Dear design office,

We buy for an association of municipal depots and forest districts. Under our next tender we expect to call off 150 hydraulic timber grabs a year, for the front and yard loaders our members already own. One driver must pick up a log, turn it and stack it without leaving the seat.

The grab must carry 1,000 kg, in logs up to 4 m long. It must open to 1,200 mm between the tips, close fully within 2.5 s and press with at least 7 kN where the tips meet. The log must turn without end. Sideways swinging must die out by itself on rough tracks, and a burst hose must not drop the load. The driver has to see past the frame.

It goes on the Euro coupling, ISO 23206: a 40 mm bar with hooks 1,020 mm apart, and 20 mm locking pins 300 mm lower and 760 mm apart. The loaders give one double-acting circuit of 175 bar and 30 L/min, on ISO 7241-A size 12.5 couplings, and a 12 V joystick button fused at 5 A. The smaller ones lift little more than 1,300 kg, so the grab may weigh 330 kg at most.

Parked, it must stand by itself on 1.2 m of width and 1.6 m of depth. It stays outdoors all year, often beside the road salt. Our depots do their own repairs: bent hooks must come off with hand tools, and bushes and hoses must be catalogue sizes.

Bids above EUR 5,500 each, ex works, have little chance. We know you as a plate and welding shop. This volume won't pay for press tools or forging dies, and you have no boring mill that takes a whole welded frame.

Kind regards,
Purchasing, Association of Municipal Depots

# The design

**What hangs on the hooks**

The log weighs 9.8 kN. With about 150 kg of swinging grab above it, the boom's tip carries 11.3 kN. The loader already lifts and tilts, so a boom with its own cylinder would only add mass and price. The boom is rigid.

Its length follows from the open grapple. Turned fore and aft, the outer jaw reaches about 765 mm from the rotator's axis. The suspension pin lies 880 mm ahead of the frame tubes' front faces, which leaves about 115 mm to them, and some 40 mm to the boom's root, with the frame upright. The pin is then 1,076 mm ahead of the hook seats, and the load's moment there is 11.3 x 1.076 = 12 kNm. Over the 300 mm between hooks and locking pins, that is about 20 kN for each hook.

**A frame to look through**

A solid plate would be simple to cut, but it hides the log. Two 80 x 80 x 5 tubes, joined by folded 8 mm panels, leave a window 488 mm wide and 295 mm high, with about 120 mm free on each side of the boom.

The boom is a box with 15 mm S355 sides and 8 mm top and belly. It narrows to 120 mm at the tip. Where the belly starts to bend down to the root, 0.61 m behind the pin, the two sides are about 115 mm deep. Alone they see 11.3 kN x 0.61 m / 66 cm³ = 104 MPa, against a yield of 355. That leaves room for jolts.

All this is laser-cut, folded, sawn and welded, then hot-dip galvanized because of the salt. The hook brackets are separate painted weldments on four M16 bolts each, so a depot can change a bent one. Each hook and its locking eye are one cranked 15 mm rib, doubled with 20 mm at the hook.

**Two free swings, one of them braked**

The loaded grapple must hang close to plumb however the loader tilts, so it needs two crossed pins. Powered swings would need more actuators, valves and hoses. The fore-and-aft pin is fixed in the boom, and the link turns on it in greased bushes. The sideways pin turns in dry ones, which keeps grease off the brake.

Sideways, a steel disc runs between two linings under disc springs: 6.6 kN x 2 faces x 0.38 x 32 mm = 160 Nm. A 1,000 kg log about 0.6 m below the pin pulls back with 5,900 Nm per radian. Each half swing therefore loses 2 x 160 / 5,900 rad, or 3°, and a 15° swing is gone in about five. The screws clamp tight on spacer tubes whose length sets the springs, so nobody has to adjust the brake by feel.

The link between the pins has an eye one way, a fork the other, a brake seat and stop pads. As a weldment it would put seams in the only load path. A forging needs dies. It is investment-cast in 42CrMo4, quenched and tempered, and every one is crack-tested.

**One cylinder for both jaws**

Two cylinders would need hoses for both and something to keep the jaws in step. One cylinder and a guide link do it for less money. The cylinder sits on the outer jaw's pivot pin and pushes the inner jaw's lever; the link pulls the outer jaw's crank the opposite way.

The bore decides both force and time. An 80 mm piston pushes 88 kN at 175 bar. Where the tips meet, its arm is 109 mm, giving 9.6 kNm. A newton at the tips takes 546 mm of that at the inner jaw and about 617 mm through the link, so the tips press with 8.2 kN before friction. A 63 mm bore would give 5.1 kN. A 100 mm bore would take 2.9 s over the same stroke; with 80 mm, 186 mm of stroke takes 1.9 s.

That stroke turns the inner jaw by 117° and the outer by 134°, which opens the tips to about 1,210 mm. Closed, the tips have passed each other and the link still has a 31 mm arm on the crank.

If the outer jaw alone is blocked, the link takes up to about 100 kN, or 50 kN in each of its 20 mm plates. Their weakest place is the neck, hollowed to clear the cylinder's base tube when the jaws are open: about 170 MPa in S355.

**Plate jaws in a folded roof**

The housing is one 10 mm plate, folded to a roof and doubled by a 10 mm pad under the rotator. The jaws have 15 mm S355 cheeks and 12 mm tips of 450 HB wear steel. Their hubs fit between the housing's walls with 3 mm a side, packed with shims, since welded widths vary.

No boring mill takes these weldments, so each pair of bores is core-drilled in one pass and honed in line after welding. All grapple pins are 40 mm, hardened and ground, and held by spring pins.

**Turning, and one circuit for two jobs**

The rotator is bought: an endless vane motor rated for 4.5 t, four times the load. Its 390 cm³ a turn give about 900 Nm at 175 bar after losses. A 4 m log of 1,000 kg has 1,330 kg m², so it gains 0.7 rad/s each second. The full 30 L/min would spin it at 77 rpm; restrictors pass about 10 L/min, for 25 rpm. A shock valve lets a spinning log run out.

A 12 V changeover valve shares the single circuit: coil off for the rotator, on for the jaws. Its 42 W draw 3.5 A. On the grapple it would save two hoses over the tip, but logs would strike it. It sits on the boom's belly plate, between the boom's sides. The other way round, a button that slips or a current that fails in mid-turn could let the oil open the jaws and drop the log. The price is that gripping needs the button, and losing it there turns a half-held log. Pressed by mistake in mid-turn, it can still open the jaws. Both hazards stay open: the valve needs a lock that lets it change over only with the loader's lever centred, which isn't in the model yet.

**Hoses past three joints**

Two supply hoses and the cable leave through a rimmed slot in the boom's top. Four DN10 hoses run up inside the boom and arch over its tip in one wrap, free to follow both swings. Jaw oil passes through the rotator's shaft, then two DN6 hoses with an elbow at each end reach the cylinder. A pilot-operated check valve on the cylinder traps the closing oil, downstream of every hose.

**Order of assembly and repair**

The carrier is welded and galvanized first; then brackets and valve are bolted on. The rotator goes on the housing while its bolt heads can still be reached from below. Jaws, link and cylinder are pinned together and the housing lowered over them. The swing link and brake follow, then the whole grapple is hung in the boom and the hoses are connected. For repair, spring pins are driven out and the pins follow.

**Check against the brief**

- Load 1,000 kg in 4 m logs: to be tested with a proof load. Boom and guide link have static strength in hand; fatigue at the boom's welds, and swing link, housing, jaws and hook brackets, must be worked out before release.
- Opening 1,200 mm: about 1,210 on nominal sizes. The margin is thin, since 1 mm less stroke costs about 20 mm between the tips, so the tolerances must be added up, the stroke lengthened if they call for it, and the first grab measured.
- Closing in 2.5 s: 1.9 s calculated at 30 L/min. The oil then runs through the 6.4 mm bore of the DN6 hoses at about 16 m/s, and through their elbows' 4.5 mm at about 32, which is very fast, so time and heating are to be tested.
- Tip force 7 kN: 8.2 kN calculated before friction, to be tested; if friction takes over a seventh, the bore must grow. With the tips fully past each other it falls to about 3 kN.
- Endless turning: missed. The rotator turns without end, but a 4 m log reaches 2 m from its axis and strikes the upright frame, 0.88 m away. A boom to clear it would double the hooks' load, so we must work out whether the log clears both frame and loader with the frame tilted forward, or ask the buyer if part of a turn will do.
- Sideways swing dying out: to be tested. Fore and aft there is only pin friction.
- Load held after a hose burst: to be tested.
- View past the frame: to be tested from the seat.
- Coupling, oil and current: met. Hooks 1,019 mm apart with 42 mm seats; 22 mm eyes 300 mm lower and 759 mm apart; size 12.5 plugs; a valve for 250 bar and 50 L/min; 3.5 A of 5.
- Mass 330 kg: met, 290. The buyer must still say whether the smaller loaders lift 1,290 kg with the log 1.08 m ahead of the hooks.
- Floor 1.2 x 1.6 m: met, about 1.07 x 1.42, standing on two feet and the closed grapple.
- Outdoors with salt: the carrier is galvanized; paint on the jaws will chip, and the brake's springs are only blackened. Zinc-rich primer and zinc-flake coating must be specified, then tested.
- Repairs: met for hoses and bushes; not shown for brackets until spanner room is drawn. Solid bushes of 40 x 48 mm, as in the jaws, follow no standard length that fits the guide link's 20 mm plates. Wrapped ones do: 40 x 44 x 20 mm, pressed in with their grease hole toward the nipple.
- EUR 5,500: not costed; a costing is still due. One cylinder, unpowered swings and cut-and-folded plate serve it.

Three details are unsettled. The guide link's bronze bushes see 50 kN / (40 x 20 mm) = 63 MPa, which is high and needs regular grease; the maker must confirm it, or the eyes must widen. At 30 mm it would be 42. Two of each bracket's bolt heads lie inside the tubes, with little room for a spanner; if a 24 mm one won't fit, they must move. Parked supply hoses hang in the grapple's way to the right until they are plugged in; the boom still needs a holder for them.

The model that follows has no answer to the long log yet, and its release waits for the open points above and for these two:

1. Cut the current while the jaws close on a log.
2. Draw the long log's turn on the members' loaders.

design.py (build123d, millimetres) builds the pieces and their assembly, and ends with product, the parts list, where each made piece names the folder of its shop programs. Its other words: bodies: what moves as one, the first standing still; joins: how the copies of a body hold; joints: a tree, each at 0 in the pose drawn; holds_by: the pair that keeps a setting, or hand, or load; flexible: thin and springy; stops: copies that meet at the end of a range; loops: pins that close a linkage; followers: pushed along until they touch; springs: their two ends; cables: drawn only; order: each copy with the way it comes from, and how far; show: about six seconds of the product at work; stands: false if it is held, hung or bolted down; mounted: what a wall, door or bench holds; slack: loose by nature, but captive; part_of: the larger machine; in_place: wound, tied or threaded where it sits; carries: the load of its use; yearly: how many are made in a year; spec: the ratings, loads, sizes and flows of such a product; turn: leaves its place by turning; drives: what moves each axis; tools: tool points with their payload. Part 1 of 3:

FILE: design.py
"""Front-loader timber grab, 1200 mm opening: Euro carrier, braked swing link, endless rotator and one-cylinder grapple."""
from math import acos, atan, atan2, cos, degrees, dist, pi, radians, sin, sqrt, tan

from build123d import *


# ---- Carrier: x across, y forward from the tubes' rear face, z up from the feet. A corner is (u, v) or (u, v, radius).
LEAN = 4  # parked, it leans forward until the grapple lies on the floor
FRAME_W, FRAME_BOTTOM, FRAME_TOP = 1040, 145, 600
TUBE, TUBE_WALL, TUBE_R = 80, 5, 7
FRAME_X, WINDOW_X = FRAME_W / 2, 244
WINDOW_BOTTOM, WINDOW_TOP = FRAME_BOTTOM + TUBE, FRAME_TOP - TUBE
SEAM = 0.2  # fit-up gap of a welded seat
PANEL_T, PANEL_R, PANEL_TOP, PANEL_CORNER = 8, 10, 592, 16
PANEL_INNER_FLANGE, PANEL_OUTER_FLANGE = 76, 54
PANEL_DRAIN, PANEL_DRAIN_D = (34, 275), 14
BOLT_HOLE, BRACKET_BOLT_L = 17, 55  # for M16
UPPER_ROW, SECOND_ROW, THIRD_ROW, LOWER_ROW = 545, 452, 262, 172
HOOK_BOLT_X, EYE_BOLT_X, SPARE_X = 460, 418, (293, 373)
UPPER_HOLES, LOWER_HOLES = (*SPARE_X, HOOK_BOLT_X), (SPARE_X[0], EYE_BOLT_X)
BRACKET_HOLES = [(HOOK_BOLT_X, UPPER_ROW), (EYE_BOLT_X, LOWER_ROW), (HOOK_BOLT_X, SECOND_ROW), (EYE_BOLT_X, THIRD_ROW)]
FOOT_T, FOOT_Y, FOOT_R, FOOT_HEEL = 10, 45, 14, 40
FOOT_GUSSET_Y, FOOT_GUSSET_X, FOOT_GUSSET_TOE = 64, 290, (458, 22)
GUSSET_T, GUSSET_LONG, GUSSET_DEEP, GUSSET_NOSE, GUSSET_DRAIN_D = 8, 200, 44, 5, 12
GUSSET_DRAIN = (20, 20)

# Hook brackets: Euro coupling, ISO 23206 (40 mm bar, 20 mm locking pins)
BRACKET_T, RIB_T, RIB_R, RIB_CRANK, DOUBLER_T = 10, 15, 30, 43, 20
BRACKET_FACE = -PANEL_T - BRACKET_T
BRACKET_TOP, BRACKET_BOTTOM = 590, 145
BRACKET = [(422, BRACKET_TOP, 6), (422, 430, 120), (360, 312, 80), (360, BRACKET_BOTTOM, 10), (447, BRACKET_BOTTOM, 10),
           (447, 215, 100), (535, 398, 100), (535, BRACKET_TOP, 10)]
HOOK_X, EYE_X, RIB_KNEE_Z = 492, 372, 432
HOOK_SEAT, HOOK_SEAT_R = (-116, 538), 21
EYE, EYE_R, EYE_D = (-109, 238), 29, 22
HOOK_NOSE = [(-50, 589, 80), (-118, 614, 48), (-161, 580, 48), (-161, 516, 8), (-144, 516, 5), (HOOK_SEAT[0] - HOOK_SEAT_R, HOOK_SEAT[1])]
HOOK_THROAT = [(HOOK_SEAT[0] + HOOK_SEAT_R, HOOK_SEAT[1]), (HOOK_SEAT[0] + HOOK_SEAT_R, 488, 60)]
RIB_EDGE, RIB_INSET = -44, 4
DOUBLER_TOE, PLUG_WELD, PLUG_WELD_D = (-83, 448), (-61, 511), 32

# Boom
BOOM_T, BOOM_R, BOOM_TAPER, BOOM_KINK_Y, BOOM_TIP_X = 15, 45, 5.5, 730, 60
BOOM_RISE, BOOM_TOP_Z = 25, 568  # upper edge: its slope, and its height at y = 0
BELLY_RISE, BELLY_Z = 27, 425  # lower edge
ROOT_RISE, ROOT_Y, ROOT_R, BOOM_REAR_Y = 70, 138, 260, 56  # steep front edge of the root, from the lower tube's top
TIP_BAR, TIP_BAR_D, TIP_BAR_L = (998, 1018), 25, 134
SWING_PIN, SWING_D = (960, 977), 25
FLAG_T, FLAG_R, FLAG_NOSE_R, FLAG_REACH, FLAG_ANGLE, FLAG_HOLE = 8, 33, 18, 70, 222, 13
LOCK_HOLES, LOCK_HOLE_D = [(872, 927), (795, 918), (772, 875)], 11
SIDE_BOLT_AT, SIDE_BOLT, SIDE_BOLT_L, SIDE_BOLT_HEAD = LOCK_HOLES[2], 10, 35, 22.4  # in the left side; its head is sunk to let the brake pass
PIN_HEAD_D, PIN_PAST_FLAG, PIN_PAST_BOOM = 28, 6, 10  # the swing pin's ends: a head with land for a 5 mm fillet on the right, a circlip on the left
PIN_WASHER_D, PIN_WASHER_T, CIRCLIP_GAP = 35, 3, 0.2  # DIN 988, packed to suit the welded boom
CIRCLIP_D, CIRCLIP_BORE, CIRCLIP_T, CIRCLIP_GROOVE, CIRCLIP_SLIT = 30, 23.9, 1.2, 1.3, 3  # DIN 471
SKIN_T, SKIN_R, TOP_LAP = 8, 20, 6
TOP_END_Y, TAB_W, TAB_L, TAB_ANGLE, TAB_HOLE_AT, TAB_HOLE_D = 684, 76, 44, 35, 29, 9
NOTCH_W, NOTCH_L = 22, 36  # zinc drains
SLOT_Y, SLOT_L, SLOT_W, RIM_D = 208, 148, 52, 10
RIM_GAP = 10  # the bender leaves the rim open and the weld closes it
BELLY_INSET, BELLY_FOOT_Y, BELLY_END_Y, BELLY_DRAIN = 6, 100, 690, 10

# Changeover valve, on the belly plate: x across, y up the plate, z out of it
VALVE_W, VALVE_H, VALVE_FROM, VALVE_TO = 56, 62, 112, 206
VALVE_PORTS, VALVE_AXIS, SIDE_PORT_Z = (136, 174), 28, 36
VALVE_SCREWS, VALVE_HOLE = [(19, 121), (-19, 197)], 9
COIL_D, COIL_L, COIL_NUT_L, SPOOL_D = 45, 58, 18, 16
SPOOL_FROM, SPOOL_L, SPOOL_STROKE, SPOOL_PLAY, SPOOL_VENT, WAIST_D, WAIST_L = 116, 78, 5, 0.02, 3, 8, 15
GALLERY_D, GALLERY_W, GALLERY_PITCH, RETURN_D, RETURN_WIRE, RETURN_L = 24, 6, 10, 12, 1.25, 18
COIL_PLUG, COIL_PLUG_Y = 30, 86  # EN 175301-803 A
PORT_D, PORT_PITCH, PORT_DEEP, STUD_L, OIL_D = 16.66, 1.337, 12, 10, 7  # G3/8
FITTING_HEX, FITTING_NUT, ELBOW_REACH, ELBOW_R, ELBOW_D, EXTENSION_L = 22, 12, 27, 13, 12, 23
FERRULE_D, FERRULE_L, SOCKET_L = 21, 32, 26
HOSE_D, HOSE_BORE, JAW_HOSE_D, JAW_HOSE_BORE, CORD_D = 17, 10, 13, 6.4, 6  # DN10 bends to R65, DN6 to R40
FERRULE_WALL, STEM_SHARE = (FERRULE_D - HOSE_D) / 2, OIL_D / HOSE_BORE
WRAP_D, SUPPLY_WRAP_D, WRAP_T, WRAP_PITCH, WRAP_GAP = 52, 46, 1.6, 32, 2
BUNDLE_R = (WRAP_D - HOSE_D) / 2 - WRAP_T
BUNDLE_LIFT, BUNDLE_TWIST = 42, ((240, 0), (340, -45), (440, -90))  # in the boom
CLIP_W, CLIP_T, CLIP_STUD, CLIP_STUD_L = 20, 1.2, 8, 20  # under the tab
COUPLER_D, COUPLER_L, COUPLER_NOSE_D, COUPLER_NOSE_L, COUPLER_HEXES = 26, 112, 20.5, 22, ((42, 22), (64, 27))  # ISO 7241-A 12.5
CAP_D, CAP_L, CAP_LOOP_R, CAP_CORD, CAP_GRIP = 27, 32, 24, 4, 0.6
PLUG_D, PLUG_L = 34, 76

# ---- Hanging parts: origin on the swing pin, z up the rotator's axis
SWING = 11.5  # forward of the carrier's upright, as parked
SWING_BACK, SIDE_SWING = 46, 85
PIN_PLAY, BUSH_GRIP, LEAD_IN = 0.06, 0.05, 1  # bushes: s6 in H7
LINK_DROP, LINK_W, LINK_EYE_R, LINK_EYE_L, LINK_EDGE_R = 197, 56, 30, 88, 4
LINK_NECK_Y, LINK_NECK_Z, LINK_SHOULDER_Z, LINK_WINDOW_Z, LINK_BLEND = 26, -60, -92, -112, 3
FORK_GAP, LEG_T = 75, 20
FORK_Y = FORK_GAP / 2 + LEG_T
LINK_BOSS_Z, LINK_BOSS_D, LINK_BOSS_L = -96, 20, 86
STOP_FROM, STOP_TO, STOP_RAMP = 60, 76, 20  # where the pads on both legs land on the rotator's shoulders, from its axis
SWING_BUSH_D, SWING_BUSH_L = 30, 20  # ISO 4379
BRAKE_D, LINING_BORE, LINING_T, DISC_T, PRESSURE_T = 80, 44, 3, 8, 5  # linings
BRAKE_PLATE_R, BRAKE_PLATE_T, BRAKE_SCREW_Z, BRAKE_EAR_R, BRAKE_SCREW, BRAKE_SCREW_L, BRAKE_HOLE = 42, 8, 50, 13, 12, 50, 13
BRAKE_HEAD_D, BRAKE_FLATS, BRAKE_HEAD_PLAY = 40, 30, 1.5  # the brake pin's head
RELIEF_W, RELIEF_D, RELIEF_R = 2, 24.4, 0.5  # for the grinding wheel, under the heads of both pins
SPACER_D, SPACER_PLAY = 18, 0.3
SPRING_D, SPRING_BORE, SPRING_T, SPRING_H = 80, 41, 2.25, 3  # DIN 2093 C80, pressed from its free 5.2 to 6.6 kN
PRESSURE_Y = FORK_Y + 2 * LINING_T + DISC_T
BRAKE_PLATE_Y = PRESSURE_Y + PRESSURE_T + 2 * SPRING_H
BRAKE_FACE_Y, SPACER_L = BRAKE_PLATE_Y + BRAKE_PLATE_T, BRAKE_PLATE_Y - FORK_Y
PIN_PROUD = 2
LOCK_D, LOCK_L, LOCK_WALL = 8, 60, 1.5  # heavy spring pins, ISO 8752
KEY_D, KEY_L, KEY_WALL = 10, 70, 2  # the one that keys the brake pin to the rotator
LOOSE_LOCK_D, SLOT_WIDE, SLOT_DEEP = 12, 6, 4  # in the jaw pins
NIPPLE, NIPPLE_L, GREASE_D, GREASE_OUTLET, GREASE_X = 6, 5, 5, 4, 20  # DIN 71412
NIPPLE_THREAD_L = 10

# Rotator, 4.5 t
LUG_W, LUG_R, ROTATOR_D, CAM_RING_D, NECK_D = 73, 36, 174, 138, 124
BLOCK_Z, HEAD_Z, CAM_TOP, CAM_BOTTOM, BASE_Z, NECK_Z, CAM_SEAT = -233, -262, -283, -340, -361, -390, 2
BLOCK_W, BLOCK_Y, ROTATOR_PORT_Z, ROTATOR_PORTS, SPANNER_Z = 140, 78, -247, (-54, -18, 18, 54), -266  # 14 between the hexagons
ROTOR_D, CAM_NARROW, CAM_LOBE, SHAFT_D, JOURNAL_D, JOURNAL_Z, OIL_FILM = 96, 48.2, 60, 70, 44, -246, 0.05
GALLERIES, GALLERY_SEALS, GROOVE, SHAFT_WAY_Y, VENT_D = (-258, -272), (-251, -265, -279), 4, 14, 3
VANES, VANE_T, VANE_H, VANE_ROOT_R, VANE_BLEED_D = 8, 6, 24, 23, 2
VANE_POCKET_D, VANE_POCKET_L, VANE_SPRING_D, VANE_SPRING_WIRE = 4.5, 16, 4, 0.4
KIDNEY_R, KIDNEY_W, KIDNEY_ARC, KIDNEY_DEEP, KIDNEY_FEED = 53, 8, 34, 3, 30  # one on each of the cam's four ramps
CROSS_D, CROSS_RUNS = 5, ((-46, -267), (-56, -275))  # y and z of the drillings that lead round the journal to the second lobe
RESTRICTOR_D, RESTRICTOR_L = 1.5, 4  # at the bottom of both turning ports
SHOCK_D, SHOCK_WAIST_D, SHOCK_END_Y, SHOCK_Z = 11, 6, -41, -271
SIDE_PLATE_D, SIDE_PLATE_T, THRUST_NUT_D, THRUST_NUT_H = 122, 8, 92, 8
CAM_O_RING_D, PLATE_O_RING_D, O_RING_CORD, O_RING_GROOVE = 129, 109, 2.5, (3.2, 1.9)
DOWEL_X, DOWEL_D, DOWEL_L = 56, 5, 12
TIE_BOLTS, TIE_CIRCLE, TIE_D, TIE_L = 10, 154, 10, 80
THRUST_D, THRUST_H, NEEDLE_D, NEEDLE_H, LIP_H = 95, 6, 78, 20, 5  # AXK 7095 with its washers, HK 7020, lip seal 70 x 78
STUB_D, TOP_NEEDLE_D, TOP_NEEDLE_H, TOP_THRUST_BORE, TOP_THRUST_H = 35, 42, 16, 20, 4  # HK 3516, AXK 2035 with its washers
FLANGE_T, FLANGE_PITCH, FLANGE_R, PILOT_D, SHAFT_PORT_Y = 22, (130, 90), 18, 70, 18
GUARD_T, GUARD_REAR, GUARD_FRONT, GUARD_BOTTOM, GUARD_TOP, GUARD_SHIELD_Z = 8, -52, 136, -288, -236, -168
GUARD_STEP = [(8, -264, 8), (18, GUARD_BOTTOM)]

# Grapple, closed; places are (x, z)
HOUSING_Z, HOUSING_T, HOUSING_R, HOUSING_Y, HOUSING_TOP_Y, SHOULDER = -443, 10, 25, 150, 90, 45
HOUSING_TOP_X, HOUSING_LEFT_X, HOUSING_RIGHT_X = 96, -152, 204
HOUSING_RIGHT_END = [(228, -518, 60), (282, -545, 42), (262, -610, 100)]
HOUSING_LEFT_END = [(-276, -708, 20), (-312, -664, 44)]
PAD_T, PAD_R = 10, 21  # doubles the ridge under the rotator
PILOT_H = HOUSING_T + PAD_T  # the rotator's ports come out flush under the pad, where a spanner reaches their fittings
LIP_DROP, LIP_L, LIP_ANGLE = 52, 38, 25
LIP_ENDS = (-38, -18)  # along the lip, from under the left and the right pivot
END_T, ARCH_WEB, ARCH_LEG = 8, 34, 14
END_DROP, END_NOTCH = 45, 8
LEFT_PIVOT, RIGHT_PIVOT, LEVER = (-250, -665), (222, -560), (-347, -615)
CRANK = (127, -595)  # stays short of dead centre when the closed grapple is pressed on the ground
PIN_D, BUSH_D, BUSH_L, BUSH_GROOVE = 40, 48, 30, 8  # bushes ISO 4379
AIR, SHIM_T = 3, 2.5  # room on each side where weldments nest; at the jaws and the guide link it is shimmed to suit
BOSS_D, BOSS_EDGE, BOSS_L, LEVER_BOSS_L, SPIGOT_D, HUB_D, TUBE_BORE = 65, 3, 30, 24, 52, 60, 44
SHIM_D = HUB_D  # the jaws' thrust goes into the hubs' steel faces, outside their bushes
CHEEK_T, INNER_Y, OUTER_Y = 15, 98, 132  # outer faces of the two jaws
HOUSING_IN = HOUSING_Y - HOUSING_T
HUB_Y = HOUSING_IN - AIR
HUB_PROUD = HUB_Y - OUTER_Y  # land for a fillet on the cheek's outer face
LEVER_R, HEAD_R, CRANK_R = 42, 50, 45
LEVER_LOCK_ANGLE, CRANK_LOCK_ANGLE, TUBE_NIPPLE_ANGLE = 50, 90, 215
LUG_T, LUG_HORN = 12, 10  # crank lugs
TIP_T, TIP_L, TIP_PROUD, TIP_BEVEL, TIP_LAND = 12, 115, 16, 35, 6  # the land is as wide as the grinder leaves it
INNER_TIP, INNER_TIP_ANGLE, OUTER_TIP, OUTER_TIP_ANGLE = (292, -596), 232, (-346, -726), 320
INNER_BACK = [(-378, -643), (-303, -724), (-10, -858), (215, -765), (275, -692)]
INNER_BITE = [(80, -753), (-60, -730), (-170, -658), (-326, -579)]
OUTER_BACK = [(271, -572), (238, -680), (-33, -899), (-288, -819), (-318, -785)]
OUTER_BITE = [(-100, -819), (60, -722), (77, -665), (CRANK[0] - CRANK_R, CRANK[1])]
BEAM, BEAM_WALL, BEAM_R, BEAM_AT = 50, 8, 10, (212, -634)  # across the outer jaw
GUIDE_T, GUIDE_Y, GUIDE_EYE_R, GUIDE_BUSH_D = 20, 52, 42, 44  # wrapped bushes ISO 3547
GUIDE_NIPPLE_ANGLES, CHEEK_NIPPLE_ANGLE = (225, 315), 100
GUIDE_L = dist(LEVER, CRANK)
GUIDE_TOP = [(118, 80, 190), (385, 0, 90)]  # from the lever pin toward the crank
GUIDE_BOTTOM = [(405, -37, 150), (205, -54, 250), (105, -12, 100)]  # stays clear of a log that lies against the housing's lips
BRIDGE_AT, BRIDGE_W, BRIDGE_T = (212, -39), 50, 8

# Cylinder 80/40, along x from its base pin
BORE_D, BARREL_D, ROD_D, STROKE = 80, 92, 40, 186
BASE_L, PISTON_L, GLAND_L, COLLAR_L = 48, 40, 38, 10
GLAND_X = BASE_L + PISTON_L + STROKE
CYLINDER_L = dist(LEVER, RIGHT_PIVOT)
TOWER_X, TOWER_D, TOWER_H, CHECK_X, CHECK_W, CHECK_PORT_Y, CHECK_PORT_Z = 56, 36, 84, 96, 62, 19, 60
ELBOW_DROOP = 20  # the check valve's elbows dip, and keep the jaw hoses off the housing's shoulders
JAW_HOSE_BOW = [((22, 112, -505), (0.72, 0.52, -0.45)), ((72, 111, -529), (0.78, -0.56, -0.28))]  # places and directions, 175 between the ferrules
CUP_D, CUP_BORE, CUP_H, SEAL = 26, 18, 44, 5
SEAL_SQUEEZE, SEAL_GRIP, SEAL_FILL, LIP_GRIP = 0.18, 0.02, 0.8, 1
BAR, TIP_FORCE = 175, 7000


# ---- Sizes that follow
def polar(start, length, angle):
    return start[0] + length * cos(radians(angle)), start[1] + length * sin(radians(angle))


def heading(a, b):
    return degrees(atan2(b[1] - a[1], b[0] - a[0]))


def slope(angle):
    return tan(radians(angle))


def k_factor(radius, t):
    return 0.38 if radius <= t else 0.43 if radius <= 3 * t else 0.5


def allowance(angle, radius, t):
    return radians(abs(angle)) * (radius + k_factor(radius, t) * t)


def boom_inside(y):
    """Half the clear width between the boom's sides."""
    return BOOM_TIP_X + (BOOM_KINK_Y - y) * slope(BOOM_TAPER) - BOOM_T / cos(radians(BOOM_TAPER))


def knee(foot_y, belly_z):
    """Where the steep line of the root meets the line under the boom."""
    y = (belly_z - WINDOW_BOTTOM + foot_y * slope(ROOT_RISE)) / (slope(ROOT_RISE) - slope(BELLY_RISE))
    return y, belly_z + y * slope(BELLY_RISE)


def corner_angle(a, b, facing):
    return degrees(acos((a * a + b * b - facing * facing) / (2 * a * b)))


FLAG_BOLT = polar(SWING_PIN, FLAG_REACH, FLAG_ANGLE)
TOP_START_Y = (FRAME_TOP - BOOM_TOP_Z) / slope(BOOM_RISE)
SLOT_AT = (SLOT_Y - TOP_START_Y) / cos(radians(BOOM_RISE))
BELLY_KNEE = knee(BELLY_FOOT_Y + SKIN_T / sin(radians(ROOT_RISE)), BELLY_Z + BELLY_INSET)
GUSSET_X = boom_inside(TUBE) + BOOM_T / cos(radians(BOOM_TAPER))
SHOULDER_Z = HOUSING_Z - (HOUSING_Y - HOUSING_TOP_Y) * slope(SHOULDER)
PIVOT_SPAN, PIVOT_SLANT = dist(LEFT_PIVOT, RIGHT_PIVOT), heading(LEFT_PIVOT, RIGHT_PIVOT)
PIN_OVER_EDGE = (SWING_PIN[1] - BELLY_Z - SWING_PIN[0] * slope(BELLY_RISE)) * cos(radians(BELLY_RISE))
SWING_FORWARD = heading(SWING_PIN, TIP_BAR) + degrees(acos((LINK_NECK_Y + TIP_BAR_D / 2) / dist(SWING_PIN, TIP_BAR))) - SWING
LEVER_ARM = dist(LEFT_PIVOT, LEVER)
JAW_TRAVEL = corner_angle(LEVER_ARM, PIVOT_SPAN, CYLINDER_L) - corner_angle(LEVER_ARM, PIVOT_SPAN, CYLINDER_L - STROKE)
PUSH = BAR / 10 * pi * BORE_D ** 2 / 4
BASE = (Align.CENTER, Align.CENTER, Align.MIN)
HANGING = (Align.CENTER, Align.CENTER, Align.MAX)


# ---- Sketch and sheet-metal features
def outline(*corners):
    """A polygon whose corners are rounded where they carry a radius."""
    with BuildSketch() as sketch:
        Polygon(*[c[:2] for c in corners], align=None)
        for u, v, *radius in corners:
            if radius:
                fillet(sketch.vertices().sort_by_distance((u, v, 0))[0], radius[0])
    return sketch.sketch


def both_sides(*corners):
    """The right half of an outline, and its mirror image."""
    return [*corners, *[(-u, *rest) for u, *rest in reversed(corners)]]


def strap(a, ra, b, rb):
    """Two circles and what lies between their tangents."""
    way, spread = heading(a, b), degrees(acos((ra - rb) / dist(a, b)))
    with BuildSketch() as sketch:
        with BuildLine():
            first = ThreePointArc(polar(a, ra, way + spread), polar(a, -ra, way), polar(a, ra, way - spread))
            second = ThreePointArc(polar(b, rb, way - spread), polar(b, rb, way), polar(b, rb, way + spread))
            Line(first @ 1, second @ 0)
            Line(second @ 1, first @ 0)
        make_face()
    return sketch.sketch


def folded(blank, t, bends):
    """Folds a flat blank. A bend is (point on its line, way to the flange, angle, inside radius), outermost first."""
    part = blank.solid()
    for point, way, angle, radius in bends:
        out, up = Vector(*polar((0, 0), 1, way)), Vector(0, 0, 1)
        across, width = out.cross(up), allowance(angle, radius, t)
        start = Vector(*point) - out * (width / 2)
        hinge = Axis(start + up * (t + radius if angle > 0 else -radius), across)
        sections = []
        for share in (0, 0.25, 0.5, 0.75, 1):
            line = start + out * (width * share)
            hits = [(p - line).dot(across) for p, _ in blank.find_intersection_points(Axis(line + up * (t / 2), across))]
            a, b = start + across * min(hits), start + across * max(hits)
            sections.append(Wire.make_polygon([a - up, b - up, b + up * (t + 1), a + up * (t + 1)]).rotate(hinge, angle * share))
        a, b = start - across * 2000, start + across * 2000
        barrel = Solid.revolve(Face(Wire.make_polygon([a, b, b + up * t, a + up * t])), abs(angle), hinge if angle > 0 else -hinge)
        web = part.split(Plane(start, z_dir=out), Keep.BOTTOM)
        flange = part.split(Plane(start + out * width, z_dir=out), Keep.TOP).translate(out * -width).rotate(hinge, angle)
        part = web.fuse((barrel & Solid.make_loft(sections)).solid(), flange, tol=1e-4).solid()
    return part


def other_hand(piece):
    with BuildPart() as left:
        add(piece)
        mirror(about=Plane.XY, mode=Mode.REPLACE)
    return left.part


def make_ring(outside, bore, length, edge=0):
    with BuildPart() as ring:
        with BuildSketch():
            Circle(outside / 2)
            Circle(bore / 2, mode=Mode.SUBTRACT)
        extrude(amount=length)
        if edge:
            chamfer(ring.edges().filter_by(GeomType.CIRCLE), edge)
    return ring.part


def make_seal(root_d, lip_d, groove_w):
    """Drawn free: it stands in its groove at root_d, and its lip reaches into the face that it seals."""
    free_d, root_d = lip_d + (lip_d - root_d) * SEAL_SQUEEZE, root_d - (lip_d - root_d) * SEAL_GRIP
    with BuildPart() as seal:
        with BuildSketch(Plane.XZ):
            with Locations(((root_d + free_d) / 4, SEAL_FILL * groove_w / 2)):
                RectangleRounded(abs(free_d - root_d) / 2, SEAL_FILL * groove_w, groove_w / 4)
        revolve(axis=Axis.Z)
    return seal.part


# ---- Carrier
def make_cross_tube(holes, hole_z):
    with BuildPart() as tube:
        with BuildSketch(Plane.YZ):
            RectangleRounded(TUBE, TUBE, TUBE_R)
            RectangleRounded(TUBE - 2 * TUBE_WALL, TUBE - 2 * TUBE_WALL, TUBE_R - TUBE_WALL, mode=Mode.SUBTRACT)
        extrude(amount=FRAME_X, both=True)
        with BuildSketch(Plane.XZ):
            with Locations(*[(s * x, hole_z) for x in holes for s in (1, -1)]):
                Circle(BOLT_HOLE / 2)
        extrude(amount=TUBE, mode=Mode.SUBTRACT)
    return tube.part


UPPER_TUBE_Z, LOWER_TUBE_Z = FRAME_TOP - TUBE / 2, FRAME_BOTTOM + TUBE / 2


def make_upper_tube():
    return make_cross_tube(UPPER_HOLES, UPPER_ROW - UPPER_TUBE_Z)


def make_lower_tube():
    return make_cross_tube(LOWER_HOLES, LOWER_ROW - LOWER_TUBE_Z)


PANEL_ARC = allowance(90, PANEL_R, PANEL_T)
WEB_IN, WEB_OUT = WINDOW_X + PANEL_R + PANEL_T, FRAME_X - PANEL_R - PANEL_T
PANEL_BENDS = [((WEB_OUT + PANEL_ARC / 2, SECOND_ROW), 0, -90, PANEL_R), ((WEB_IN - PANEL_ARC / 2, SECOND_ROW), 180, -90, PANEL_R)]


def panel_blank():
    inner, outer = WEB_IN - PANEL_ARC + PANEL_R - PANEL_INNER_FLANGE, WEB_OUT + PANEL_ARC - PANEL_R + PANEL_OUTER_FLANGE
    low, high = WINDOW_BOTTOM + SEAM, WINDOW_TOP - SEAM
    with BuildPart() as blank:
        with BuildSketch():
            add(outline((inner, low), (outer, low), (outer, high), (inner, high)))
            add(outline((WEB_IN + 1, FRAME_BOTTOM + 2, PANEL_CORNER / 2), (WEB_OUT - 1, FRAME_BOTTOM + 2, PANEL_CORNER / 2),
                        (WEB_OUT - 1, PANEL_TOP, PANEL_CORNER), (WEB_IN + 1, PANEL_TOP, PANEL_CORNER)))
            with Locations(*[(x, z) for x in UPPER_HOLES for z in (UPPER_ROW, SECOND_ROW)],
                           *[(x, LOWER_ROW) for x in LOWER_HOLES], (EYE_BOLT_X, THIRD_ROW)):
                Circle(BOLT_HOLE / 2, mode=Mode.SUBTRACT)
            with Locations((outer - PANEL_OUTER_FLANGE + PANEL_DRAIN[0], PANEL_DRAIN[1])):
                Circle(PANEL_DRAIN_D / 2, mode=Mode.SUBTRACT)
        extrude(amount=PANEL_T)
    return blank.part


def make_right_panel():
    return folded(panel_blank(), PANEL_T, PANEL_BENDS)


def make_left_panel():
    return other_hand(make_right_panel())


def make_foot():
    with BuildPart() as foot:
        with BuildSketch():
            with BuildLine():
                toe = CenterArc((FOOT_Y, FOOT_R), FOOT_R, 193, 125)
                Polyline(toe @ 1, (TUBE - 4, FOOT_HEEL), (TUBE - 4, FRAME_BOTTOM), (1, FRAME_BOTTOM), toe @ 0)
            make_face()
        extrude(amount=FOOT_T)
    return foot.part


def make_foot_gusset():
    edge = FRAME_X - FOOT_T
    with BuildPart() as gusset:
        with BuildSketch():
            add(outline((FOOT_GUSSET_X, FRAME_BOTTOM), (FOOT_GUSSET_X, FRAME_BOTTOM - GUSSET_NOSE), (*FOOT_GUSSET_TOE, 30),
                        (edge, FOOT_GUSSET_TOE[1]), (edge, FRAME_BOTTOM)))
        extrude(amount=GUSSET_T / 2, both=True)
    return gusset.part


def make_boom_gusset():
    with BuildPart() as gusset:
        with BuildSketch():
            add(outline((0, 0), (GUSSET_LONG, 0), (GUSSET_LONG, GUSSET_NOSE), (-GUSSET_DEEP * slope(BOOM_TAPER), GUSSET_DEEP)))
            with Locations(GUSSET_DRAIN):
                Circle(GUSSET_DRAIN_D / 2, mode=Mode.SUBTRACT)
        extrude(amount=GUSSET_T / 2, both=True)
    return gusset.part


BOOM_ARC, BOOM_SETBACK = allowance(BOOM_TAPER, BOOM_R, BOOM_T), BOOM_R * slope(BOOM_TAPER / 2)
BOOM_BENDS = [((BOOM_KINK_Y + BOOM_SETBACK - BOOM_ARC / 2, BOOM_TOP_Z), 180, BOOM_TAPER, BOOM_R)]
BOOM_HOLES = [(SWING_PIN, SWING_D), (FLAG_BOLT, FLAG_HOLE), *[(at, LOCK_HOLE_D) for at in LOCK_HOLES]]


def boom_side_blank():
    def flat(y, z, *radius):
        run = (BOOM_KINK_Y - y) / cos(radians(BOOM_TAPER)) - BOOM_T * slope(BOOM_TAPER)
        return BOOM_KINK_Y + 2 * BOOM_SETBACK - BOOM_ARC - run, z, *radius

    low, high, heel = WINDOW_BOTTOM + SEAM, WINDOW_TOP - SEAM, FRAME_BOTTOM + TUBE_R
    crest = TIP_BAR[0] - TIP_BAR_D
    with BuildPart() as blank:
        with BuildSketch():
            add(outline(flat(TUBE, BOOM_TOP_Z + TUBE * slope(BOOM_RISE)), flat(TUBE, high, 4), flat(BOOM_REAR_Y, high),
                        flat(BOOM_REAR_Y, low), flat(TUBE, low, 4), flat(TUBE, heel),
                        flat(ROOT_Y - (WINDOW_BOTTOM - heel) / slope(ROOT_RISE), heel, 10), flat(*knee(ROOT_Y, BELLY_Z), ROOT_R),
                        (TIP_BAR[0], BELLY_Z + TIP_BAR[0] * slope(BELLY_RISE), 8), TIP_BAR,
                        flat(crest, BOOM_TOP_Z + crest * slope(BOOM_RISE), 20)))
            with Locations(TIP_BAR):
                Circle(TIP_BAR_D / 2 + SEAM / 2, mode=Mode.SUBTRACT)
        extrude(amount=BOOM_T)
    return blank.part


def make_right_boom_side():
    plate = folded(boom_side_blank(), BOOM_T, BOOM_BENDS)
    with BuildPart() as side:
        add(plate)
        for at, d in BOOM_HOLES:
            with Locations(at):
                Hole(d / 2)
    return side.part


def make_left_boom_side():
    plate = other_hand(make_right_boom_side())
    with BuildPart() as side:
        add(plate)
        with Locations(SIDE_BOLT_AT):
            CounterSinkHole(LOCK_HOLE_D / 2, SIDE_BOLT_HEAD / 2, BOOM_T, 90)
    return side.part


TOP_L, TAB_ARC = (TOP_END_Y - TOP_START_Y) / cos(radians(BOOM_RISE)), allowance(TAB_ANGLE, SKIN_R, SKIN_T)
TOP_BENDS = [((0, TOP_L + TAB_ARC / 2), 90, TAB_ANGLE, SKIN_R)]


def boom_top_blank():
    def edge(run):
        return boom_inside(TOP_START_Y + run * cos(radians(BOOM_RISE))) + TOP_LAP, run

    neck, end, drain = TOP_L - 2 * SKIN_T, TOP_L + TAB_ARC + TAB_L, edge(0)[0] - NOTCH_W
    with BuildPart() as blank:
        with BuildSketch():
            add(outline(*both_sides((drain, 0), (drain, NOTCH_L, 8), edge(NOTCH_L), (*edge(neck), 4), (TAB_W / 2, neck, 5), (TAB_W / 2, end, 12))))
            with Locations((0, SLOT_AT)):
                SlotOverall(SLOT_L, SLOT_W, rotation=90, mode=Mode.SUBTRACT)
            with Locations((0, end - TAB_L + TAB_HOLE_AT)):
                Circle(TAB_HOLE_D / 2, mode=Mode.SUBTRACT)
        extrude(amount=SKIN_T)
    return blank.part


def make_boom_top():
    return folded(boom_top_blank(), SKIN_T, TOP_BENDS)


BELLY_FOLD = ROOT_RISE - BELLY_RISE
BELLY_ARC, BELLY_SETBACK = allowance(BELLY_FOLD, SKIN_R, SKIN_T), SKIN_R * slope(BELLY_FOLD / 2)
BELLY_BENDS = [((0, BELLY_SETBACK - BELLY_ARC / 2), 270, -BELLY_FOLD, SKIN_R)]


def boom_belly_blank():
    def forward(run):
        return boom_inside(BELLY_KNEE[0] + run * cos(radians(BELLY_RISE))) - SEAM / 2, run

    def down(run):
        return boom_inside(BELLY_KNEE[0] - run * cos(radians(ROOT_RISE))) - SEAM / 2, 2 * BELLY_SETBACK - BELLY_ARC - run

    to_valve = (BELLY_KNEE[1] - WINDOW_BOTTOM) / sin(radians(ROOT_RISE)) + SKIN_T / slope(ROOT_RISE)
    to_tube = to_valve + (BELLY_FOOT_Y - TUBE) / cos(radians(ROOT_RISE))
    with BuildPart() as blank:
        with BuildSketch():
            add(outline(*both_sides((down(to_tube)[0] - BELLY_DRAIN, down(to_tube)[1]), down(to_tube - BELLY_DRAIN), down(BELLY_SETBACK + 2),
                                    forward(BELLY_SETBACK + 2), forward((BELLY_END_Y - BELLY_KNEE[0]) / cos(radians(BELLY_RISE))))))
            with Locations(*[(x, down(to_valve - y)[1]) for x, y in VALVE_SCREWS]):
                Circle(VALVE_HOLE / 2, mode=Mode.SUBTRACT)
        extrude(amount=SKIN_T)
    return blank.part


def make_boom_belly():
    return folded(boom_belly_blank(), SKIN_T, BELLY_BENDS)


RIM_R, RIM_STRAIGHT = (SLOT_W + RIM_D) / 2, SLOT_L - SLOT_W


def make_slot_rim():
    with BuildPart() as rim:
        with BuildLine():
            Line((RIM_R, RIM_GAP / 2), (RIM_R, RIM_STRAIGHT / 2))
            CenterArc((0, RIM_STRAIGHT / 2), RIM_R, 0, 180)
            Line((-RIM_R, RIM_STRAIGHT / 2), (-RIM_R, -RIM_STRAIGHT / 2))
            CenterArc((0, -RIM_STRAIGHT / 2), RIM_R, 180, 180)
            Line((RIM_R, -RIM_STRAIGHT / 2), (RIM_R, -RIM_GAP / 2))
        with BuildSketch(Plane((RIM_R, RIM_GAP / 2, 0), z_dir=(0, 1, 0))):
            Circle(RIM_D / 2)
        sweep()
    return rim.part


def make_tip_bar():
    with BuildPart() as bar:
        Cylinder(TIP_BAR_D / 2, TIP_BAR_L)
    return bar.part


# ---- Hook brackets
def make_bracket_plate():
    with BuildPart() as plate:
        with BuildSketch():
            add(outline(*BRACKET))
            with Locations(*BRACKET_HOLES):
                Circle(BOLT_HOLE / 2, mode=Mode.SUBTRACT)
        extrude(amount=BRACKET_T / 2, both=True)
    return plate.part


RIB_ARC = allowance(RIB_CRANK, RIB_R, RIB_T)
RIB_SLANT = (HOOK_X - EYE_X) / sin(radians(RIB_CRANK)) - (2 * RIB_R + RIB_T) * slope(RIB_CRANK / 2)
RIB_START = RIB_KNEE_Z + RIB_R * slope(RIB_CRANK / 2)
RIB_GAIN = 2 * RIB_ARC + RIB_SLANT * (1 - cos(radians(RIB_CRANK))) - (2 * RIB_R + RIB_T) * sin(radians(RIB_CRANK))
RIB_BENDS = [((RIB_EDGE, RIB_START - 1.5 * RIB_ARC - RIB_SLANT), 270, RIB_CRANK, RIB_R), ((RIB_EDGE, RIB_START - RIB_ARC / 2), 270, -RIB_CRANK, RIB_R)]


def hook_rib_blank():
    eye_z, bottom = EYE[1] - RIB_GAIN, BRACKET_BOTTOM + RIB_INSET - RIB_GAIN
    with BuildPart() as blank:
        with BuildSketch():
            add(outline((BRACKET_FACE, BRACKET_TOP - RIB_INSET), *HOOK_NOSE, *HOOK_THROAT, (RIB_EDGE, eye_z + 2 * EYE_R, 60),
                        (RIB_EDGE, eye_z + EYE_R, 12), (EYE[0], eye_z + EYE_R), (EYE[0], eye_z - EYE_R), (RIB_EDGE, eye_z - EYE_R, 12),
                        (RIB_EDGE, bottom, 8), (BRACKET_FACE, bottom)))
            with Locations((EYE[0], eye_z)):
                Circle(EYE_R)
                Circle(EYE_D / 2, mode=Mode.SUBTRACT)
            with Locations(HOOK_SEAT):
                Circle(HOOK_SEAT_R, mode=Mode.SUBTRACT)
        extrude(amount=RIB_T)
    return blank.part


def make_right_hook_rib():
    return folded(hook_rib_blank(), RIB_T, RIB_BENDS)


def make_left_hook_rib():
    return other_hand(make_right_hook_rib())


def make_hook_doubler():
    with BuildPart() as doubler:
        with BuildSketch():
            add(outline((BRACKET_FACE, BRACKET_TOP - RIB_INSET), *HOOK_NOSE, *HOOK_THROAT, (*DOUBLER_TOE, 8), (BRACKET_FACE, DOUBLER_TOE[1])))
            with Locations(HOOK_SEAT):
                Circle(HOOK_SEAT_R, mode=Mode.SUBTRACT)
            with Locations(PLUG_WELD):
                Circle(PLUG_WELD_D / 2, mode=Mode.SUBTRACT)
        extrude(amount=DOUBLER_T / 2, both=True)
    return doubler.part


# ---- Swing link and brake
def lozenge(z=0):
    """The outline of the brake's seat and plates."""
    with BuildSketch() as sketch:
        for s in (1, -1):
            add(strap((0, z), BRAKE_PLATE_R, (0, z + s * BRAKE_SCREW_Z), BRAKE_EAR_R))
    return sketch.sketch


def swing_link_body(seat_stock=0):
    """The link without its holes."""
    pin, end = (0, -LINK_DROP), -LINK_DROP
    under_pin = polar(pin, end - BLOCK_Z, SIDE_SWING - 90)
    low, high = [polar(under_pin, reach, SIDE_SWING) for reach in (STOP_FROM, STOP_TO)]
    pads = outline(*both_sides((low[0] - STOP_RAMP, low[1] - STOP_RAMP), low, high, (high[0] - STOP_RAMP, high[1] + STOP_RAMP)))
    seat = lozenge(end)
    with BuildPart() as link:
        with BuildSketch(Plane.YZ):
            add(outline(*both_sides((FORK_GAP / 2, LINK_WINDOW_Z, 16), (FORK_GAP / 2, end), (FORK_Y, end), (FORK_Y, LINK_SHOULDER_Z, 16),
                                    (LINK_NECK_Y, LINK_NECK_Z, 20), (LINK_NECK_Y, 0))))
        extrude(amount=LINK_W / 2, both=True)
        fillet([e for e in link.edges().filter_by(Plane.YZ) if end + 1 < e.center().Z < -1], LINK_EDGE_R)
        with BuildSketch(Plane.YZ):
            Circle(LINK_EYE_R)
        extrude(amount=LINK_EYE_L / 2, both=True)
        fillet(link.edges(Select.NEW), LINK_BLEND)
        with BuildSketch(Plane.YZ):  # round boss on each side of the crown
            with Locations((0, LINK_BOSS_Z)):
                Circle(LINK_BOSS_D / 2)
        extrude(amount=LINK_BOSS_L / 2, both=True)
        fillet(link.edges(Select.NEW), LINK_BLEND / 2)
        with BuildSketch(Plane.XZ.offset(FORK_GAP / 2)):  # brake seat on the rear leg
            add(seat)
        extrude(amount=LEG_T + seat_stock)
        with BuildSketch(Plane.XZ.offset(-FORK_Y)):  # round end of the front leg
            with Locations(pin):
                Circle(LINK_W / 2)
        extrude(amount=LEG_T)
        with BuildSketch(Plane.XZ.offset(FORK_GAP / 2), Plane.XZ.offset(-FORK_Y)):  # stop pads on both legs
            add(pads)
        extrude(amount=LEG_T)
    return link.part


def make_swing_link():
    body = swing_link_body()
    with BuildPart() as link:
        add(body)
        with Locations(Plane.YZ.location, Pos(0, 0, -LINK_DROP) * Plane.XZ.location):
            Hole(SWING_BUSH_D / 2)
        with BuildSketch(Plane.XZ):
            with Locations(*[(0, s * BRAKE_SCREW_Z - LINK_DROP) for s in (1, -1)]):
                Circle(BRAKE_SCREW / 2)
        extrude(amount=FORK_Y, mode=Mode.SUBTRACT)
        mouths = link.edges().filter_by(GeomType.CIRCLE).filter_by(lambda e: e.is_closed and abs(e.radius - SWING_BUSH_D / 2) < 0.01)
        chamfer([e for e in mouths if abs(abs(e.arc_center.Y) - FORK_GAP / 2) > 1], LEAD_IN / 2)
    return link.part


FLAG_FACE = BOOM_TIP_X + FLAG_T
SWING_PIN_START, SWING_PIN_END = -BOOM_TIP_X - PIN_PAST_BOOM, FLAG_FACE + PIN_PAST_FLAG
CIRCLIP_X = -BOOM_TIP_X - PIN_WASHER_T - CIRCLIP_GAP - CIRCLIP_GROOVE


def headed_pin(start, shoulder, head_d, head_end):
    shank, relief = (SWING_D - PIN_PLAY) / 2, shoulder - RELIEF_W
    with BuildPart() as pin:
        with BuildSketch(Plane.XZ):
            add(outline((0, start), (shank, start), (shank, relief), (RELIEF_D / 2, relief), (RELIEF_D / 2, shoulder, RELIEF_R),
                        (head_d / 2, shoulder), (head_d / 2, head_end), (0, head_end)))
        revolve(axis=Axis.Z)
        rims = pin.edges().filter_by(GeomType.CIRCLE).sort_by(Axis.Z)
        chamfer([rims[0], rims[-1]], LEAD_IN)
    return pin.part


def make_swing_pin():
    blank, groove = headed_pin(SWING_PIN_START, BOOM_TIP_X, PIN_HEAD_D, SWING_PIN_END), make_ring(SWING_D, CIRCLIP_BORE, CIRCLIP_GROOVE)
    with BuildPart() as pin:
        add(blank)
        with Locations((0, 0, SWING_PIN_END)):
            Hole(GREASE_D / 2, SWING_PIN_END - GREASE_X)
            Hole(NIPPLE / 2, NIPPLE_THREAD_L)
        with Locations((0, 0, CIRCLIP_X)):
            add(groove, mode=Mode.SUBTRACT)
        with Locations((0, 0, GREASE_X)):
            Cone(0, GREASE_D / 2, 0.3 * GREASE_D, align=HANGING, mode=Mode.SUBTRACT)
        with BuildSketch(Plane.XZ):
            with Locations((0, GREASE_X + GREASE_OUTLET / 2)):
                Circle(GREASE_OUTLET / 2)
        extrude(amount=SWING_D, both=True, mode=Mode.SUBTRACT)
    return pin.part


def make_pin_flag():
    with BuildPart() as flag:
        with BuildSketch():
            add(strap((0, 0), FLAG_R, (FLAG_REACH, 0), FLAG_NOSE_R))
            Circle((PIN_HEAD_D + SEAM) / 2, mode=Mode.SUBTRACT)
            with Locations((FLAG_REACH, 0)):
                Circle(FLAG_HOLE / 2, mode=Mode.SUBTRACT)
        extrude(amount=FLAG_T)
    return flag.part


BRAKE_PIN_START, BRAKE_PIN_END = -FORK_Y - PIN_PROUD, BRAKE_FACE_Y + PIN_PROUD
HEAD_FROM, HEAD_TO = FORK_Y + BRAKE_HEAD_PLAY, BRAKE_PLATE_Y - BRAKE_HEAD_PLAY


def make_brake_pin():
    """Its head is shut in between the link and the brake plate; it drives the floating disc by two flats and centres the springs."""
    blank = headed_pin(BRAKE_PIN_START, HEAD_FROM, BRAKE_HEAD_D, HEAD_TO)
    with BuildPart() as pin:
        add(blank)
        with Locations((0, 0, HEAD_TO)):
            Cylinder(SWING_D / 2, BRAKE_PIN_END - HEAD_TO, align=BASE)
        *_, stub_root, stub_end = pin.edges().filter_by(GeomType.CIRCLE).group_by(Axis.Z)
        fillet(stub_root.sort_by(SortBy.RADIUS)[0], RELIEF_R)
        chamfer(stub_end, LEAD_IN)
        with Locations(*[(s * (BRAKE_FLATS + BRAKE_HEAD_D) / 2, 0, FORK_Y) for s in (1, -1)]):
            Box(BRAKE_HEAD_D, BRAKE_HEAD_D, BRAKE_FACE_Y, align=BASE, mode=Mode.SUBTRACT)
        with Locations(Plane.YZ):
            Hole(KEY_D / 2)
    return pin.part


def make_brake_disc():
    with BuildPart() as disc:
        Cylinder(BRAKE_D / 2, DISC_T, align=BASE)
        with BuildSketch():
            Circle((BRAKE_HEAD_D + SEAM) / 2)
            Rectangle(BRAKE_FLATS + SEAM, BRAKE_D, mode=Mode.INTERSECT)
        extrude(amount=DISC_T, mode=Mode.SUBTRACT)
    return disc.part


def lozenge_plate(t, bore, ear_hole):
    shape = lozenge()
    with BuildPart() as plate:
        with BuildSketch():
            add(shape)
            Circle(bore / 2, mode=Mode.SUBTRACT)
            with GridLocations(0, 2 * BRAKE_SCREW_Z, 1, 2):
                Circle(ear_hole / 2, mode=Mode.SUBTRACT)
        extrude(amount=t)
    return plate.part


def make_pressure_plate():
    """Slides on the two spacers as the linings wear, and leads its half of the torque into them."""
    return lozenge_plate(PRESSURE_T, LINING_BORE, SPACER_D + SPACER_PLAY)


def make_brake_spacer():
    """The screws are drawn fully tight on two of these, whose length sets the springs."""
    return make_ring(SPACER_D, BRAKE_HOLE, SPACER_L)


def make_brake_plate():
    return lozenge_plate(BRAKE_PLATE_T, SWING_D + 1, BRAKE_HOLE)


# ---- Grapple housing: one plate, folded to a roof with two flared lips. Flat: x as on the grapple, y out from the ridge.
HOUSING_ARC, HOUSING_SETBACK = allowance(SHOULDER, HOUSING_R, HOUSING_T), (HOUSING_R + HOUSING_T) * slope(SHOULDER / 2)
RIDGE_FOLD = HOUSING_TOP_Y - HOUSING_SETBACK + HOUSING_ARC / 2
EAVE_FOLD = RIDGE_FOLD + (HOUSING_Y - HOUSING_TOP_Y) / cos(radians(SHOULDER)) - 2 * HOUSING_SETBACK + HOUSING_ARC


def on_wall(x, z, *radius):
    """A place on the housing's upright wall, in the flat."""
    return x, EAVE_FOLD + HOUSING_ARC / 2 - HOUSING_SETBACK + SHOULDER_Z - z, *radius


LIP_FOLD = on_wall(*polar(LEFT_PIVOT, LIP_DROP, PIVOT_SLANT - 90))
HOUSING_BENDS = [*[((LIP_FOLD[0], s * LIP_FOLD[1]), s * (90 - PIVOT_SLANT), LIP_ANGLE, HOUSING_R) for s in (1, -1)],
                 *[((0, s * fold), s * 90, -SHOULDER, HOUSING_R) for fold in (EAVE_FOLD, RIDGE_FOLD) for s in (1, -1)]]


def housing_blank():
    left_lip, right_lip = [polar(polar(pivot, LIP_DROP + LIP_L, PIVOT_SLANT - 90), shift, PIVOT_SLANT)
                           for pivot, shift in zip((LEFT_PIVOT, RIGHT_PIVOT), LIP_ENDS)]
    ridge, eave = RIDGE_FOLD - HOUSING_ARC / 2 - 1, EAVE_FOLD + HOUSING_ARC / 2 + 1
    right = [(HOUSING_TOP_X, ridge), (HOUSING_RIGHT_END[0][0], eave), *[on_wall(*c) for c in HOUSING_RIGHT_END[1:]], on_wall(*right_lip, 12)]
    left = [on_wall(*left_lip, 12), *[on_wall(*c) for c in HOUSING_LEFT_END], (HOUSING_LEFT_X - HOUSING_T, eave), (-HOUSING_TOP_X, ridge)]
    with BuildPart() as blank:
        with BuildSketch():
            add(outline(*right, *left, *[(x, -y, *r) for x, y, *r in reversed(right + left)]))
            Circle(PILOT_D / 2 + SEAM, mode=Mode.SUBTRACT)
            with GridLocations(*FLANGE_PITCH, 2, 2):
                Circle(BOLT_HOLE / 2, mode=Mode.SUBTRACT)
            with Locations(*[(x, s * on_wall(x, z)[1]) for x, z in (LEFT_PIVOT, RIGHT_PIVOT) for s in (1, -1)]):
                Circle((SPIGOT_D + SEAM) / 2, mode=Mode.SUBTRACT)
        extrude(amount=HOUSING_T)
    return blank.part


def make_housing():
    return folded(housing_blank(), HOUSING_T, HOUSING_BENDS)


END_TOP = HOUSING_Z - HOUSING_T


def make_flange_pad():
    with BuildPart() as pad:
        with BuildSketch():
            RectangleRounded(FLANGE_PITCH[0] + 2 * PAD_R, FLANGE_PITCH[1] + 2 * PAD_R, PAD_R)
            Circle(PILOT_D / 2 + SEAM, mode=Mode.SUBTRACT)
            with GridLocations(*FLANGE_PITCH, 2, 2):
                Circle(BOLT_HOLE / 2, mode=Mode.SUBTRACT)
        extrude(amount=-PAD_T)
    return pad.part


def end_slant(eave_x):
    return heading((HOUSING_TOP_X, SHOULDER_Z), (abs(eave_x), HOUSING_Z))

def make_end_plate(eave_x):
    """Closes one gable of the housing, with an arch over cylinder and guide link."""
    def edge(drop):
        inside = HOUSING_TOP_Y + (HOUSING_T + drop) / slope(SHOULDER) - HOUSING_T / sin(radians(SHOULDER))
        return inside - SEAM / 2, drop / sin(radians(end_slant(eave_x)))

    wide, long = edge(END_DROP)
    with BuildPart() as plate:
        with BuildSketch():
            ridge = HOUSING_TOP_Y - 2 * END_NOTCH
            add(outline(*both_sides((ridge, 0), (ridge, edge(END_NOTCH)[1], 4), edge(END_NOTCH), (wide, long))))
            with BuildLine():
                arch = ThreePointArc((ARCH_LEG - wide, long), (0, min(ARCH_WEB, long / 3)), (wide - ARCH_LEG, long))
                Line(arch @ 1, arch @ 0)
            make_face(mode=Mode.SUBTRACT)
        extrude(amount=-END_T)
    return plate.part


def make_left_end_plate():
    return make_end_plate(HOUSING_LEFT_X)


def make_right_end_plate():
    return make_end_plate(HOUSING_RIGHT_X)


def make_boss(outside, length, spigot):
    with BuildPart() as boss:
        Cylinder(outside / 2, length, align=BASE)
        chamfer(boss.edges().sort_by(Axis.Z)[-1], BOSS_EDGE)
        Cylinder(SPIGOT_D / 2, spigot, align=HANGING)
        Hole(PIN_D / 2)
        rims = boss.edges().filter_by(GeomType.CIRCLE)
        chamfer([*rims.group_by(Axis.Z)[0], rims.group_by(Axis.Z)[-1].sort_by(SortBy.RADIUS)[0]], LEAD_IN)
        with Locations(Pos(0, 0, length / 2) * Plane.YZ.location):
            Hole(LOCK_D / 2)
    return boss.part


def make_pivot_boss():
    return make_boss(BOSS_D, BOSS_L, HOUSING_T)


def make_lever_boss():
    return make_boss(HUB_D, LEVER_BOSS_L, INNER_Y - SLEEVE_Y)


def make_pin(length, locks):
    """A slot in the upper end, in line with the cross holes, turns it until the first spring pin goes in. A second hole is wide:
    its spring pin is only a safeguard, and finds room whatever the weldment's width."""
    with BuildPart() as pin:
        Cylinder((PIN_D - PIN_PLAY) / 2, length)
        chamfer(pin.edges().filter_by(GeomType.CIRCLE), 2 * LEAD_IN)
        for z, d in locks:
            with Locations(Pos(0, 0, z) * Plane.YZ.location):
                Hole(d / 2)
        with Locations((0, 0, length / 2)):
            Box(PIN_D, SLOT_WIDE, SLOT_DEEP, align=HANGING, mode=Mode.SUBTRACT)
    return pin.part


PIVOT_LOCK, LEVER_LOCK = HOUSING_Y + BOSS_L / 2, INNER_Y + LEVER_BOSS_L / 2
SLEEVE_Y = GUIDE_Y + GUIDE_T + AIR
SLEEVE_L, CRANK_LOCK = OUTER_Y - SLEEVE_Y, (OUTER_Y + SLEEVE_Y) / 2
PIVOT_PIN = 2 * (HOUSING_Y + BOSS_L), ((PIVOT_LOCK, LOCK_D), (-PIVOT_LOCK, LOOSE_LOCK_D))
LEVER_PIN = 2 * (INNER_Y + LEVER_BOSS_L), ((LEVER_LOCK, LOCK_D), (-LEVER_LOCK, LOOSE_LOCK_D))
CRANK_PIN_Y = (OUTER_Y + GUIDE_Y) / 2
CRANK_PIN = OUTER_Y - GUIDE_Y, ((CRANK_LOCK - CRANK_PIN_Y, LOCK_D),)


def make_pivot_pin():
    return make_pin(*PIVOT_PIN)


def make_lever_pin():
    return make_pin(*LEVER_PIN)


def make_crank_pin():
    return make_pin(*CRANK_PIN)


# ---- Jaws
def tip_seat(tip, angle, side):
    """The straight edge of a cheek that carries the tip plate."""
    under = polar(tip, TIP_T, angle + side * 90)
    return polar(under, TIP_PROUD, angle), polar(under, TIP_L + SEAM, angle), polar(tip, TIP_L + SEAM, angle)


def make_inner_cheek():
    seat = tip_seat(INNER_TIP, INNER_TIP_ANGLE, 1)
    with BuildPart() as cheek:
        with BuildSketch():
            with BuildLine():
                eye = CenterArc(LEVER, LEVER_R, heading(LEVER, INNER_BITE[3]), 162)
                Line(eye @ 1, INNER_BACK[1])
                ThreePointArc(*INNER_BACK[1:4])
                ThreePointArc(*INNER_BACK[3:], seat[0])
                Polyline(*seat)
                ThreePointArc(seat[2], *INNER_BITE[:2])
                ThreePointArc(*INNER_BITE[1:3], eye @ 0)
            make_face()
            with Locations(LEFT_PIVOT):
                Circle((HUB_D + SEAM) / 2, mode=Mode.SUBTRACT)
            with Locations(LEVER):
                Circle((SPIGOT_D + SEAM) / 2, mode=Mode.SUBTRACT)
        extrude(amount=CHEEK_T / 2, both=True)
    return cheek.part


def rim_seat(centre, radius, angle):
    """A nipple's place on the rim of an eye, in the middle of the plate."""
    return Plane((*polar(centre, radius, angle), 0), (0, 0, 1), (*polar((0, 0), 1, angle), 0)).location


def drill_grease_way(seat, depth):
    with BuildPart() as way:
        with Locations(seat):
            Cylinder(GREASE_D / 2, depth, align=HANGING)
            Cylinder(NIPPLE / 2, NIPPLE_THREAD_L, align=HANGING)
    return way.part


CHEEK_NIPPLE = rim_seat(RIGHT_PIVOT, HEAD_R, CHEEK_NIPPLE_ANGLE)


def outer_cheek_blank():
    seat = tip_seat(OUTER_TIP, OUTER_TIP_ANGLE, -1)
    with BuildPart() as cheek:
        with BuildSketch():
            with BuildLine():
                head = CenterArc(RIGHT_PIVOT, HEAD_R, heading(RIGHT_PIVOT, OUTER_BACK[0]), 135)
                crank = CenterArc(CRANK, CRANK_R, 120, 60)
                Line(head @ 1, crank @ 0)
                Line(head @ 0, OUTER_BACK[1])
                ThreePointArc(*OUTER_BACK[1:4])
                ThreePointArc(*OUTER_BACK[3:], seat[0])
                Polyline(*seat)
                ThreePointArc(seat[2], *OUTER_BITE[:2])
                ThreePointArc(*OUTER_BITE[1:])
            make_face()
            with Locations(RIGHT_PIVOT, CRANK):
                Circle((HUB_D + SEAM) / 2, mode=Mode.SUBTRACT)
        extrude(amount=CHEEK_T / 2, both=True)
    return cheek.part


def make_outer_cheek():
    blank, way = outer_cheek_blank(), drill_grease_way(CHEEK_NIPPLE, HEAD_R)
    with BuildPart() as cheek:
        add(blank)
        add(way, mode=Mode.SUBTRACT)
    return cheek.part


def tip_blank(width):
    with BuildPart() as blank:
        with BuildSketch():
            Rectangle(TIP_L, width, align=(Align.MIN, Align.CENTER))
        extrude(amount=TIP_T)
    return blank.part


def make_tip(width):
    blank = tip_blank(width)
    with BuildPart() as tip:
        add(blank)
        with BuildSketch(Plane.XZ):
            Polygon((0, TIP_LAND), ((TIP_T - TIP_LAND) / slope(TIP_BEVEL), TIP_T), (0, TIP_T), align=None)
        extrude(amount=width, both=True, mode=Mode.SUBTRACT)
    return tip.part


def make_inner_tip():
    return make_tip(2 * INNER_Y)


def make_outer_tip():
    return make_tip(2 * OUTER_Y)


NIPPLE_SEAT = HUB_D / 2  # a nipple's shoulder, from the axis of its eye


def make_pivot_tube():
    with BuildPart() as tube:
        Cylinder(HUB_D / 2, 2 * HUB_Y)
        Hole(BUSH_D / 2)
        rims = tube.edges().filter_by(GeomType.CIRCLE).group_by(Axis.Z)
        chamfer(rims[0] + rims[-1], LEAD_IN)
        with BuildSketch(Plane.YZ):
            Circle(NIPPLE / 2)
        extrude(amount=HUB_D, mode=Mode.SUBTRACT)
    return tube.part


def make_jaw_beam():
    with BuildPart() as beam:
        with BuildSketch():
            RectangleRounded(BEAM, BEAM, BEAM_R)
            RectangleRounded(BEAM - 2 * BEAM_WALL, BEAM - 2 * BEAM_WALL, BEAM_R - BEAM_WALL, mode=Mode.SUBTRACT)
        extrude(amount=OUTER_Y - CHEEK_T, both=True)
    return beam.part


def make_crank_lug():
    """Ties the inner end of a crank sleeve to the jaw's beam, which it straddles; welded round the saddle on both faces"""
    face, top, bottom = BEAM_AT[0] - BEAM / 2, BEAM_AT[1] + BEAM / 2 + LUG_HORN, BEAM_AT[1] - BEAM / 2 - LUG_HORN
    with BuildPart() as lug:
        with BuildSketch():
            with BuildLine():
                eye = CenterArc(CRANK, CRANK_R, 55, 190)
                Polyline(eye @ 1, (face, bottom), (BEAM_AT[0], bottom), (BEAM_AT[0], top), eye @ 0)
            make_face()
            with Locations(BEAM_AT):
                RectangleRounded(BEAM + SEAM, BEAM + SEAM, BEAM_R, mode=Mode.SUBTRACT)
            with Locations(CRANK):
                Circle((HUB_D + SEAM) / 2, mode=Mode.SUBTRACT)
        extrude(amount=LUG_T / 2, both=True)
    return lug.part


def make_crank_sleeve():
    with BuildPart() as sleeve:
        add(make_ring(HUB_D, PIN_D, SLEEVE_L, LEAD_IN))
        with Locations(Pos(0, 0, SLEEVE_L / 2) * Plane.YZ.location):
            Hole(LOCK_D / 2)
    return sleeve.part


HUB_GREASE_Z = HUB_PROUD + CHEEK_T / 2


def make_jaw_hub():
    """Stands proud of both faces of its cheek, and is welded all round on both; grease comes down through the cheek."""
    with BuildPart() as hub:
        add(make_ring(HUB_D, BUSH_D, BUSH_L, LEAD_IN))
        with BuildSketch(Plane.YZ):
            with Locations((0, HUB_GREASE_Z)):
                Circle(GREASE_D / 2)
        extrude(amount=HUB_D, mode=Mode.SUBTRACT)
    return hub.part
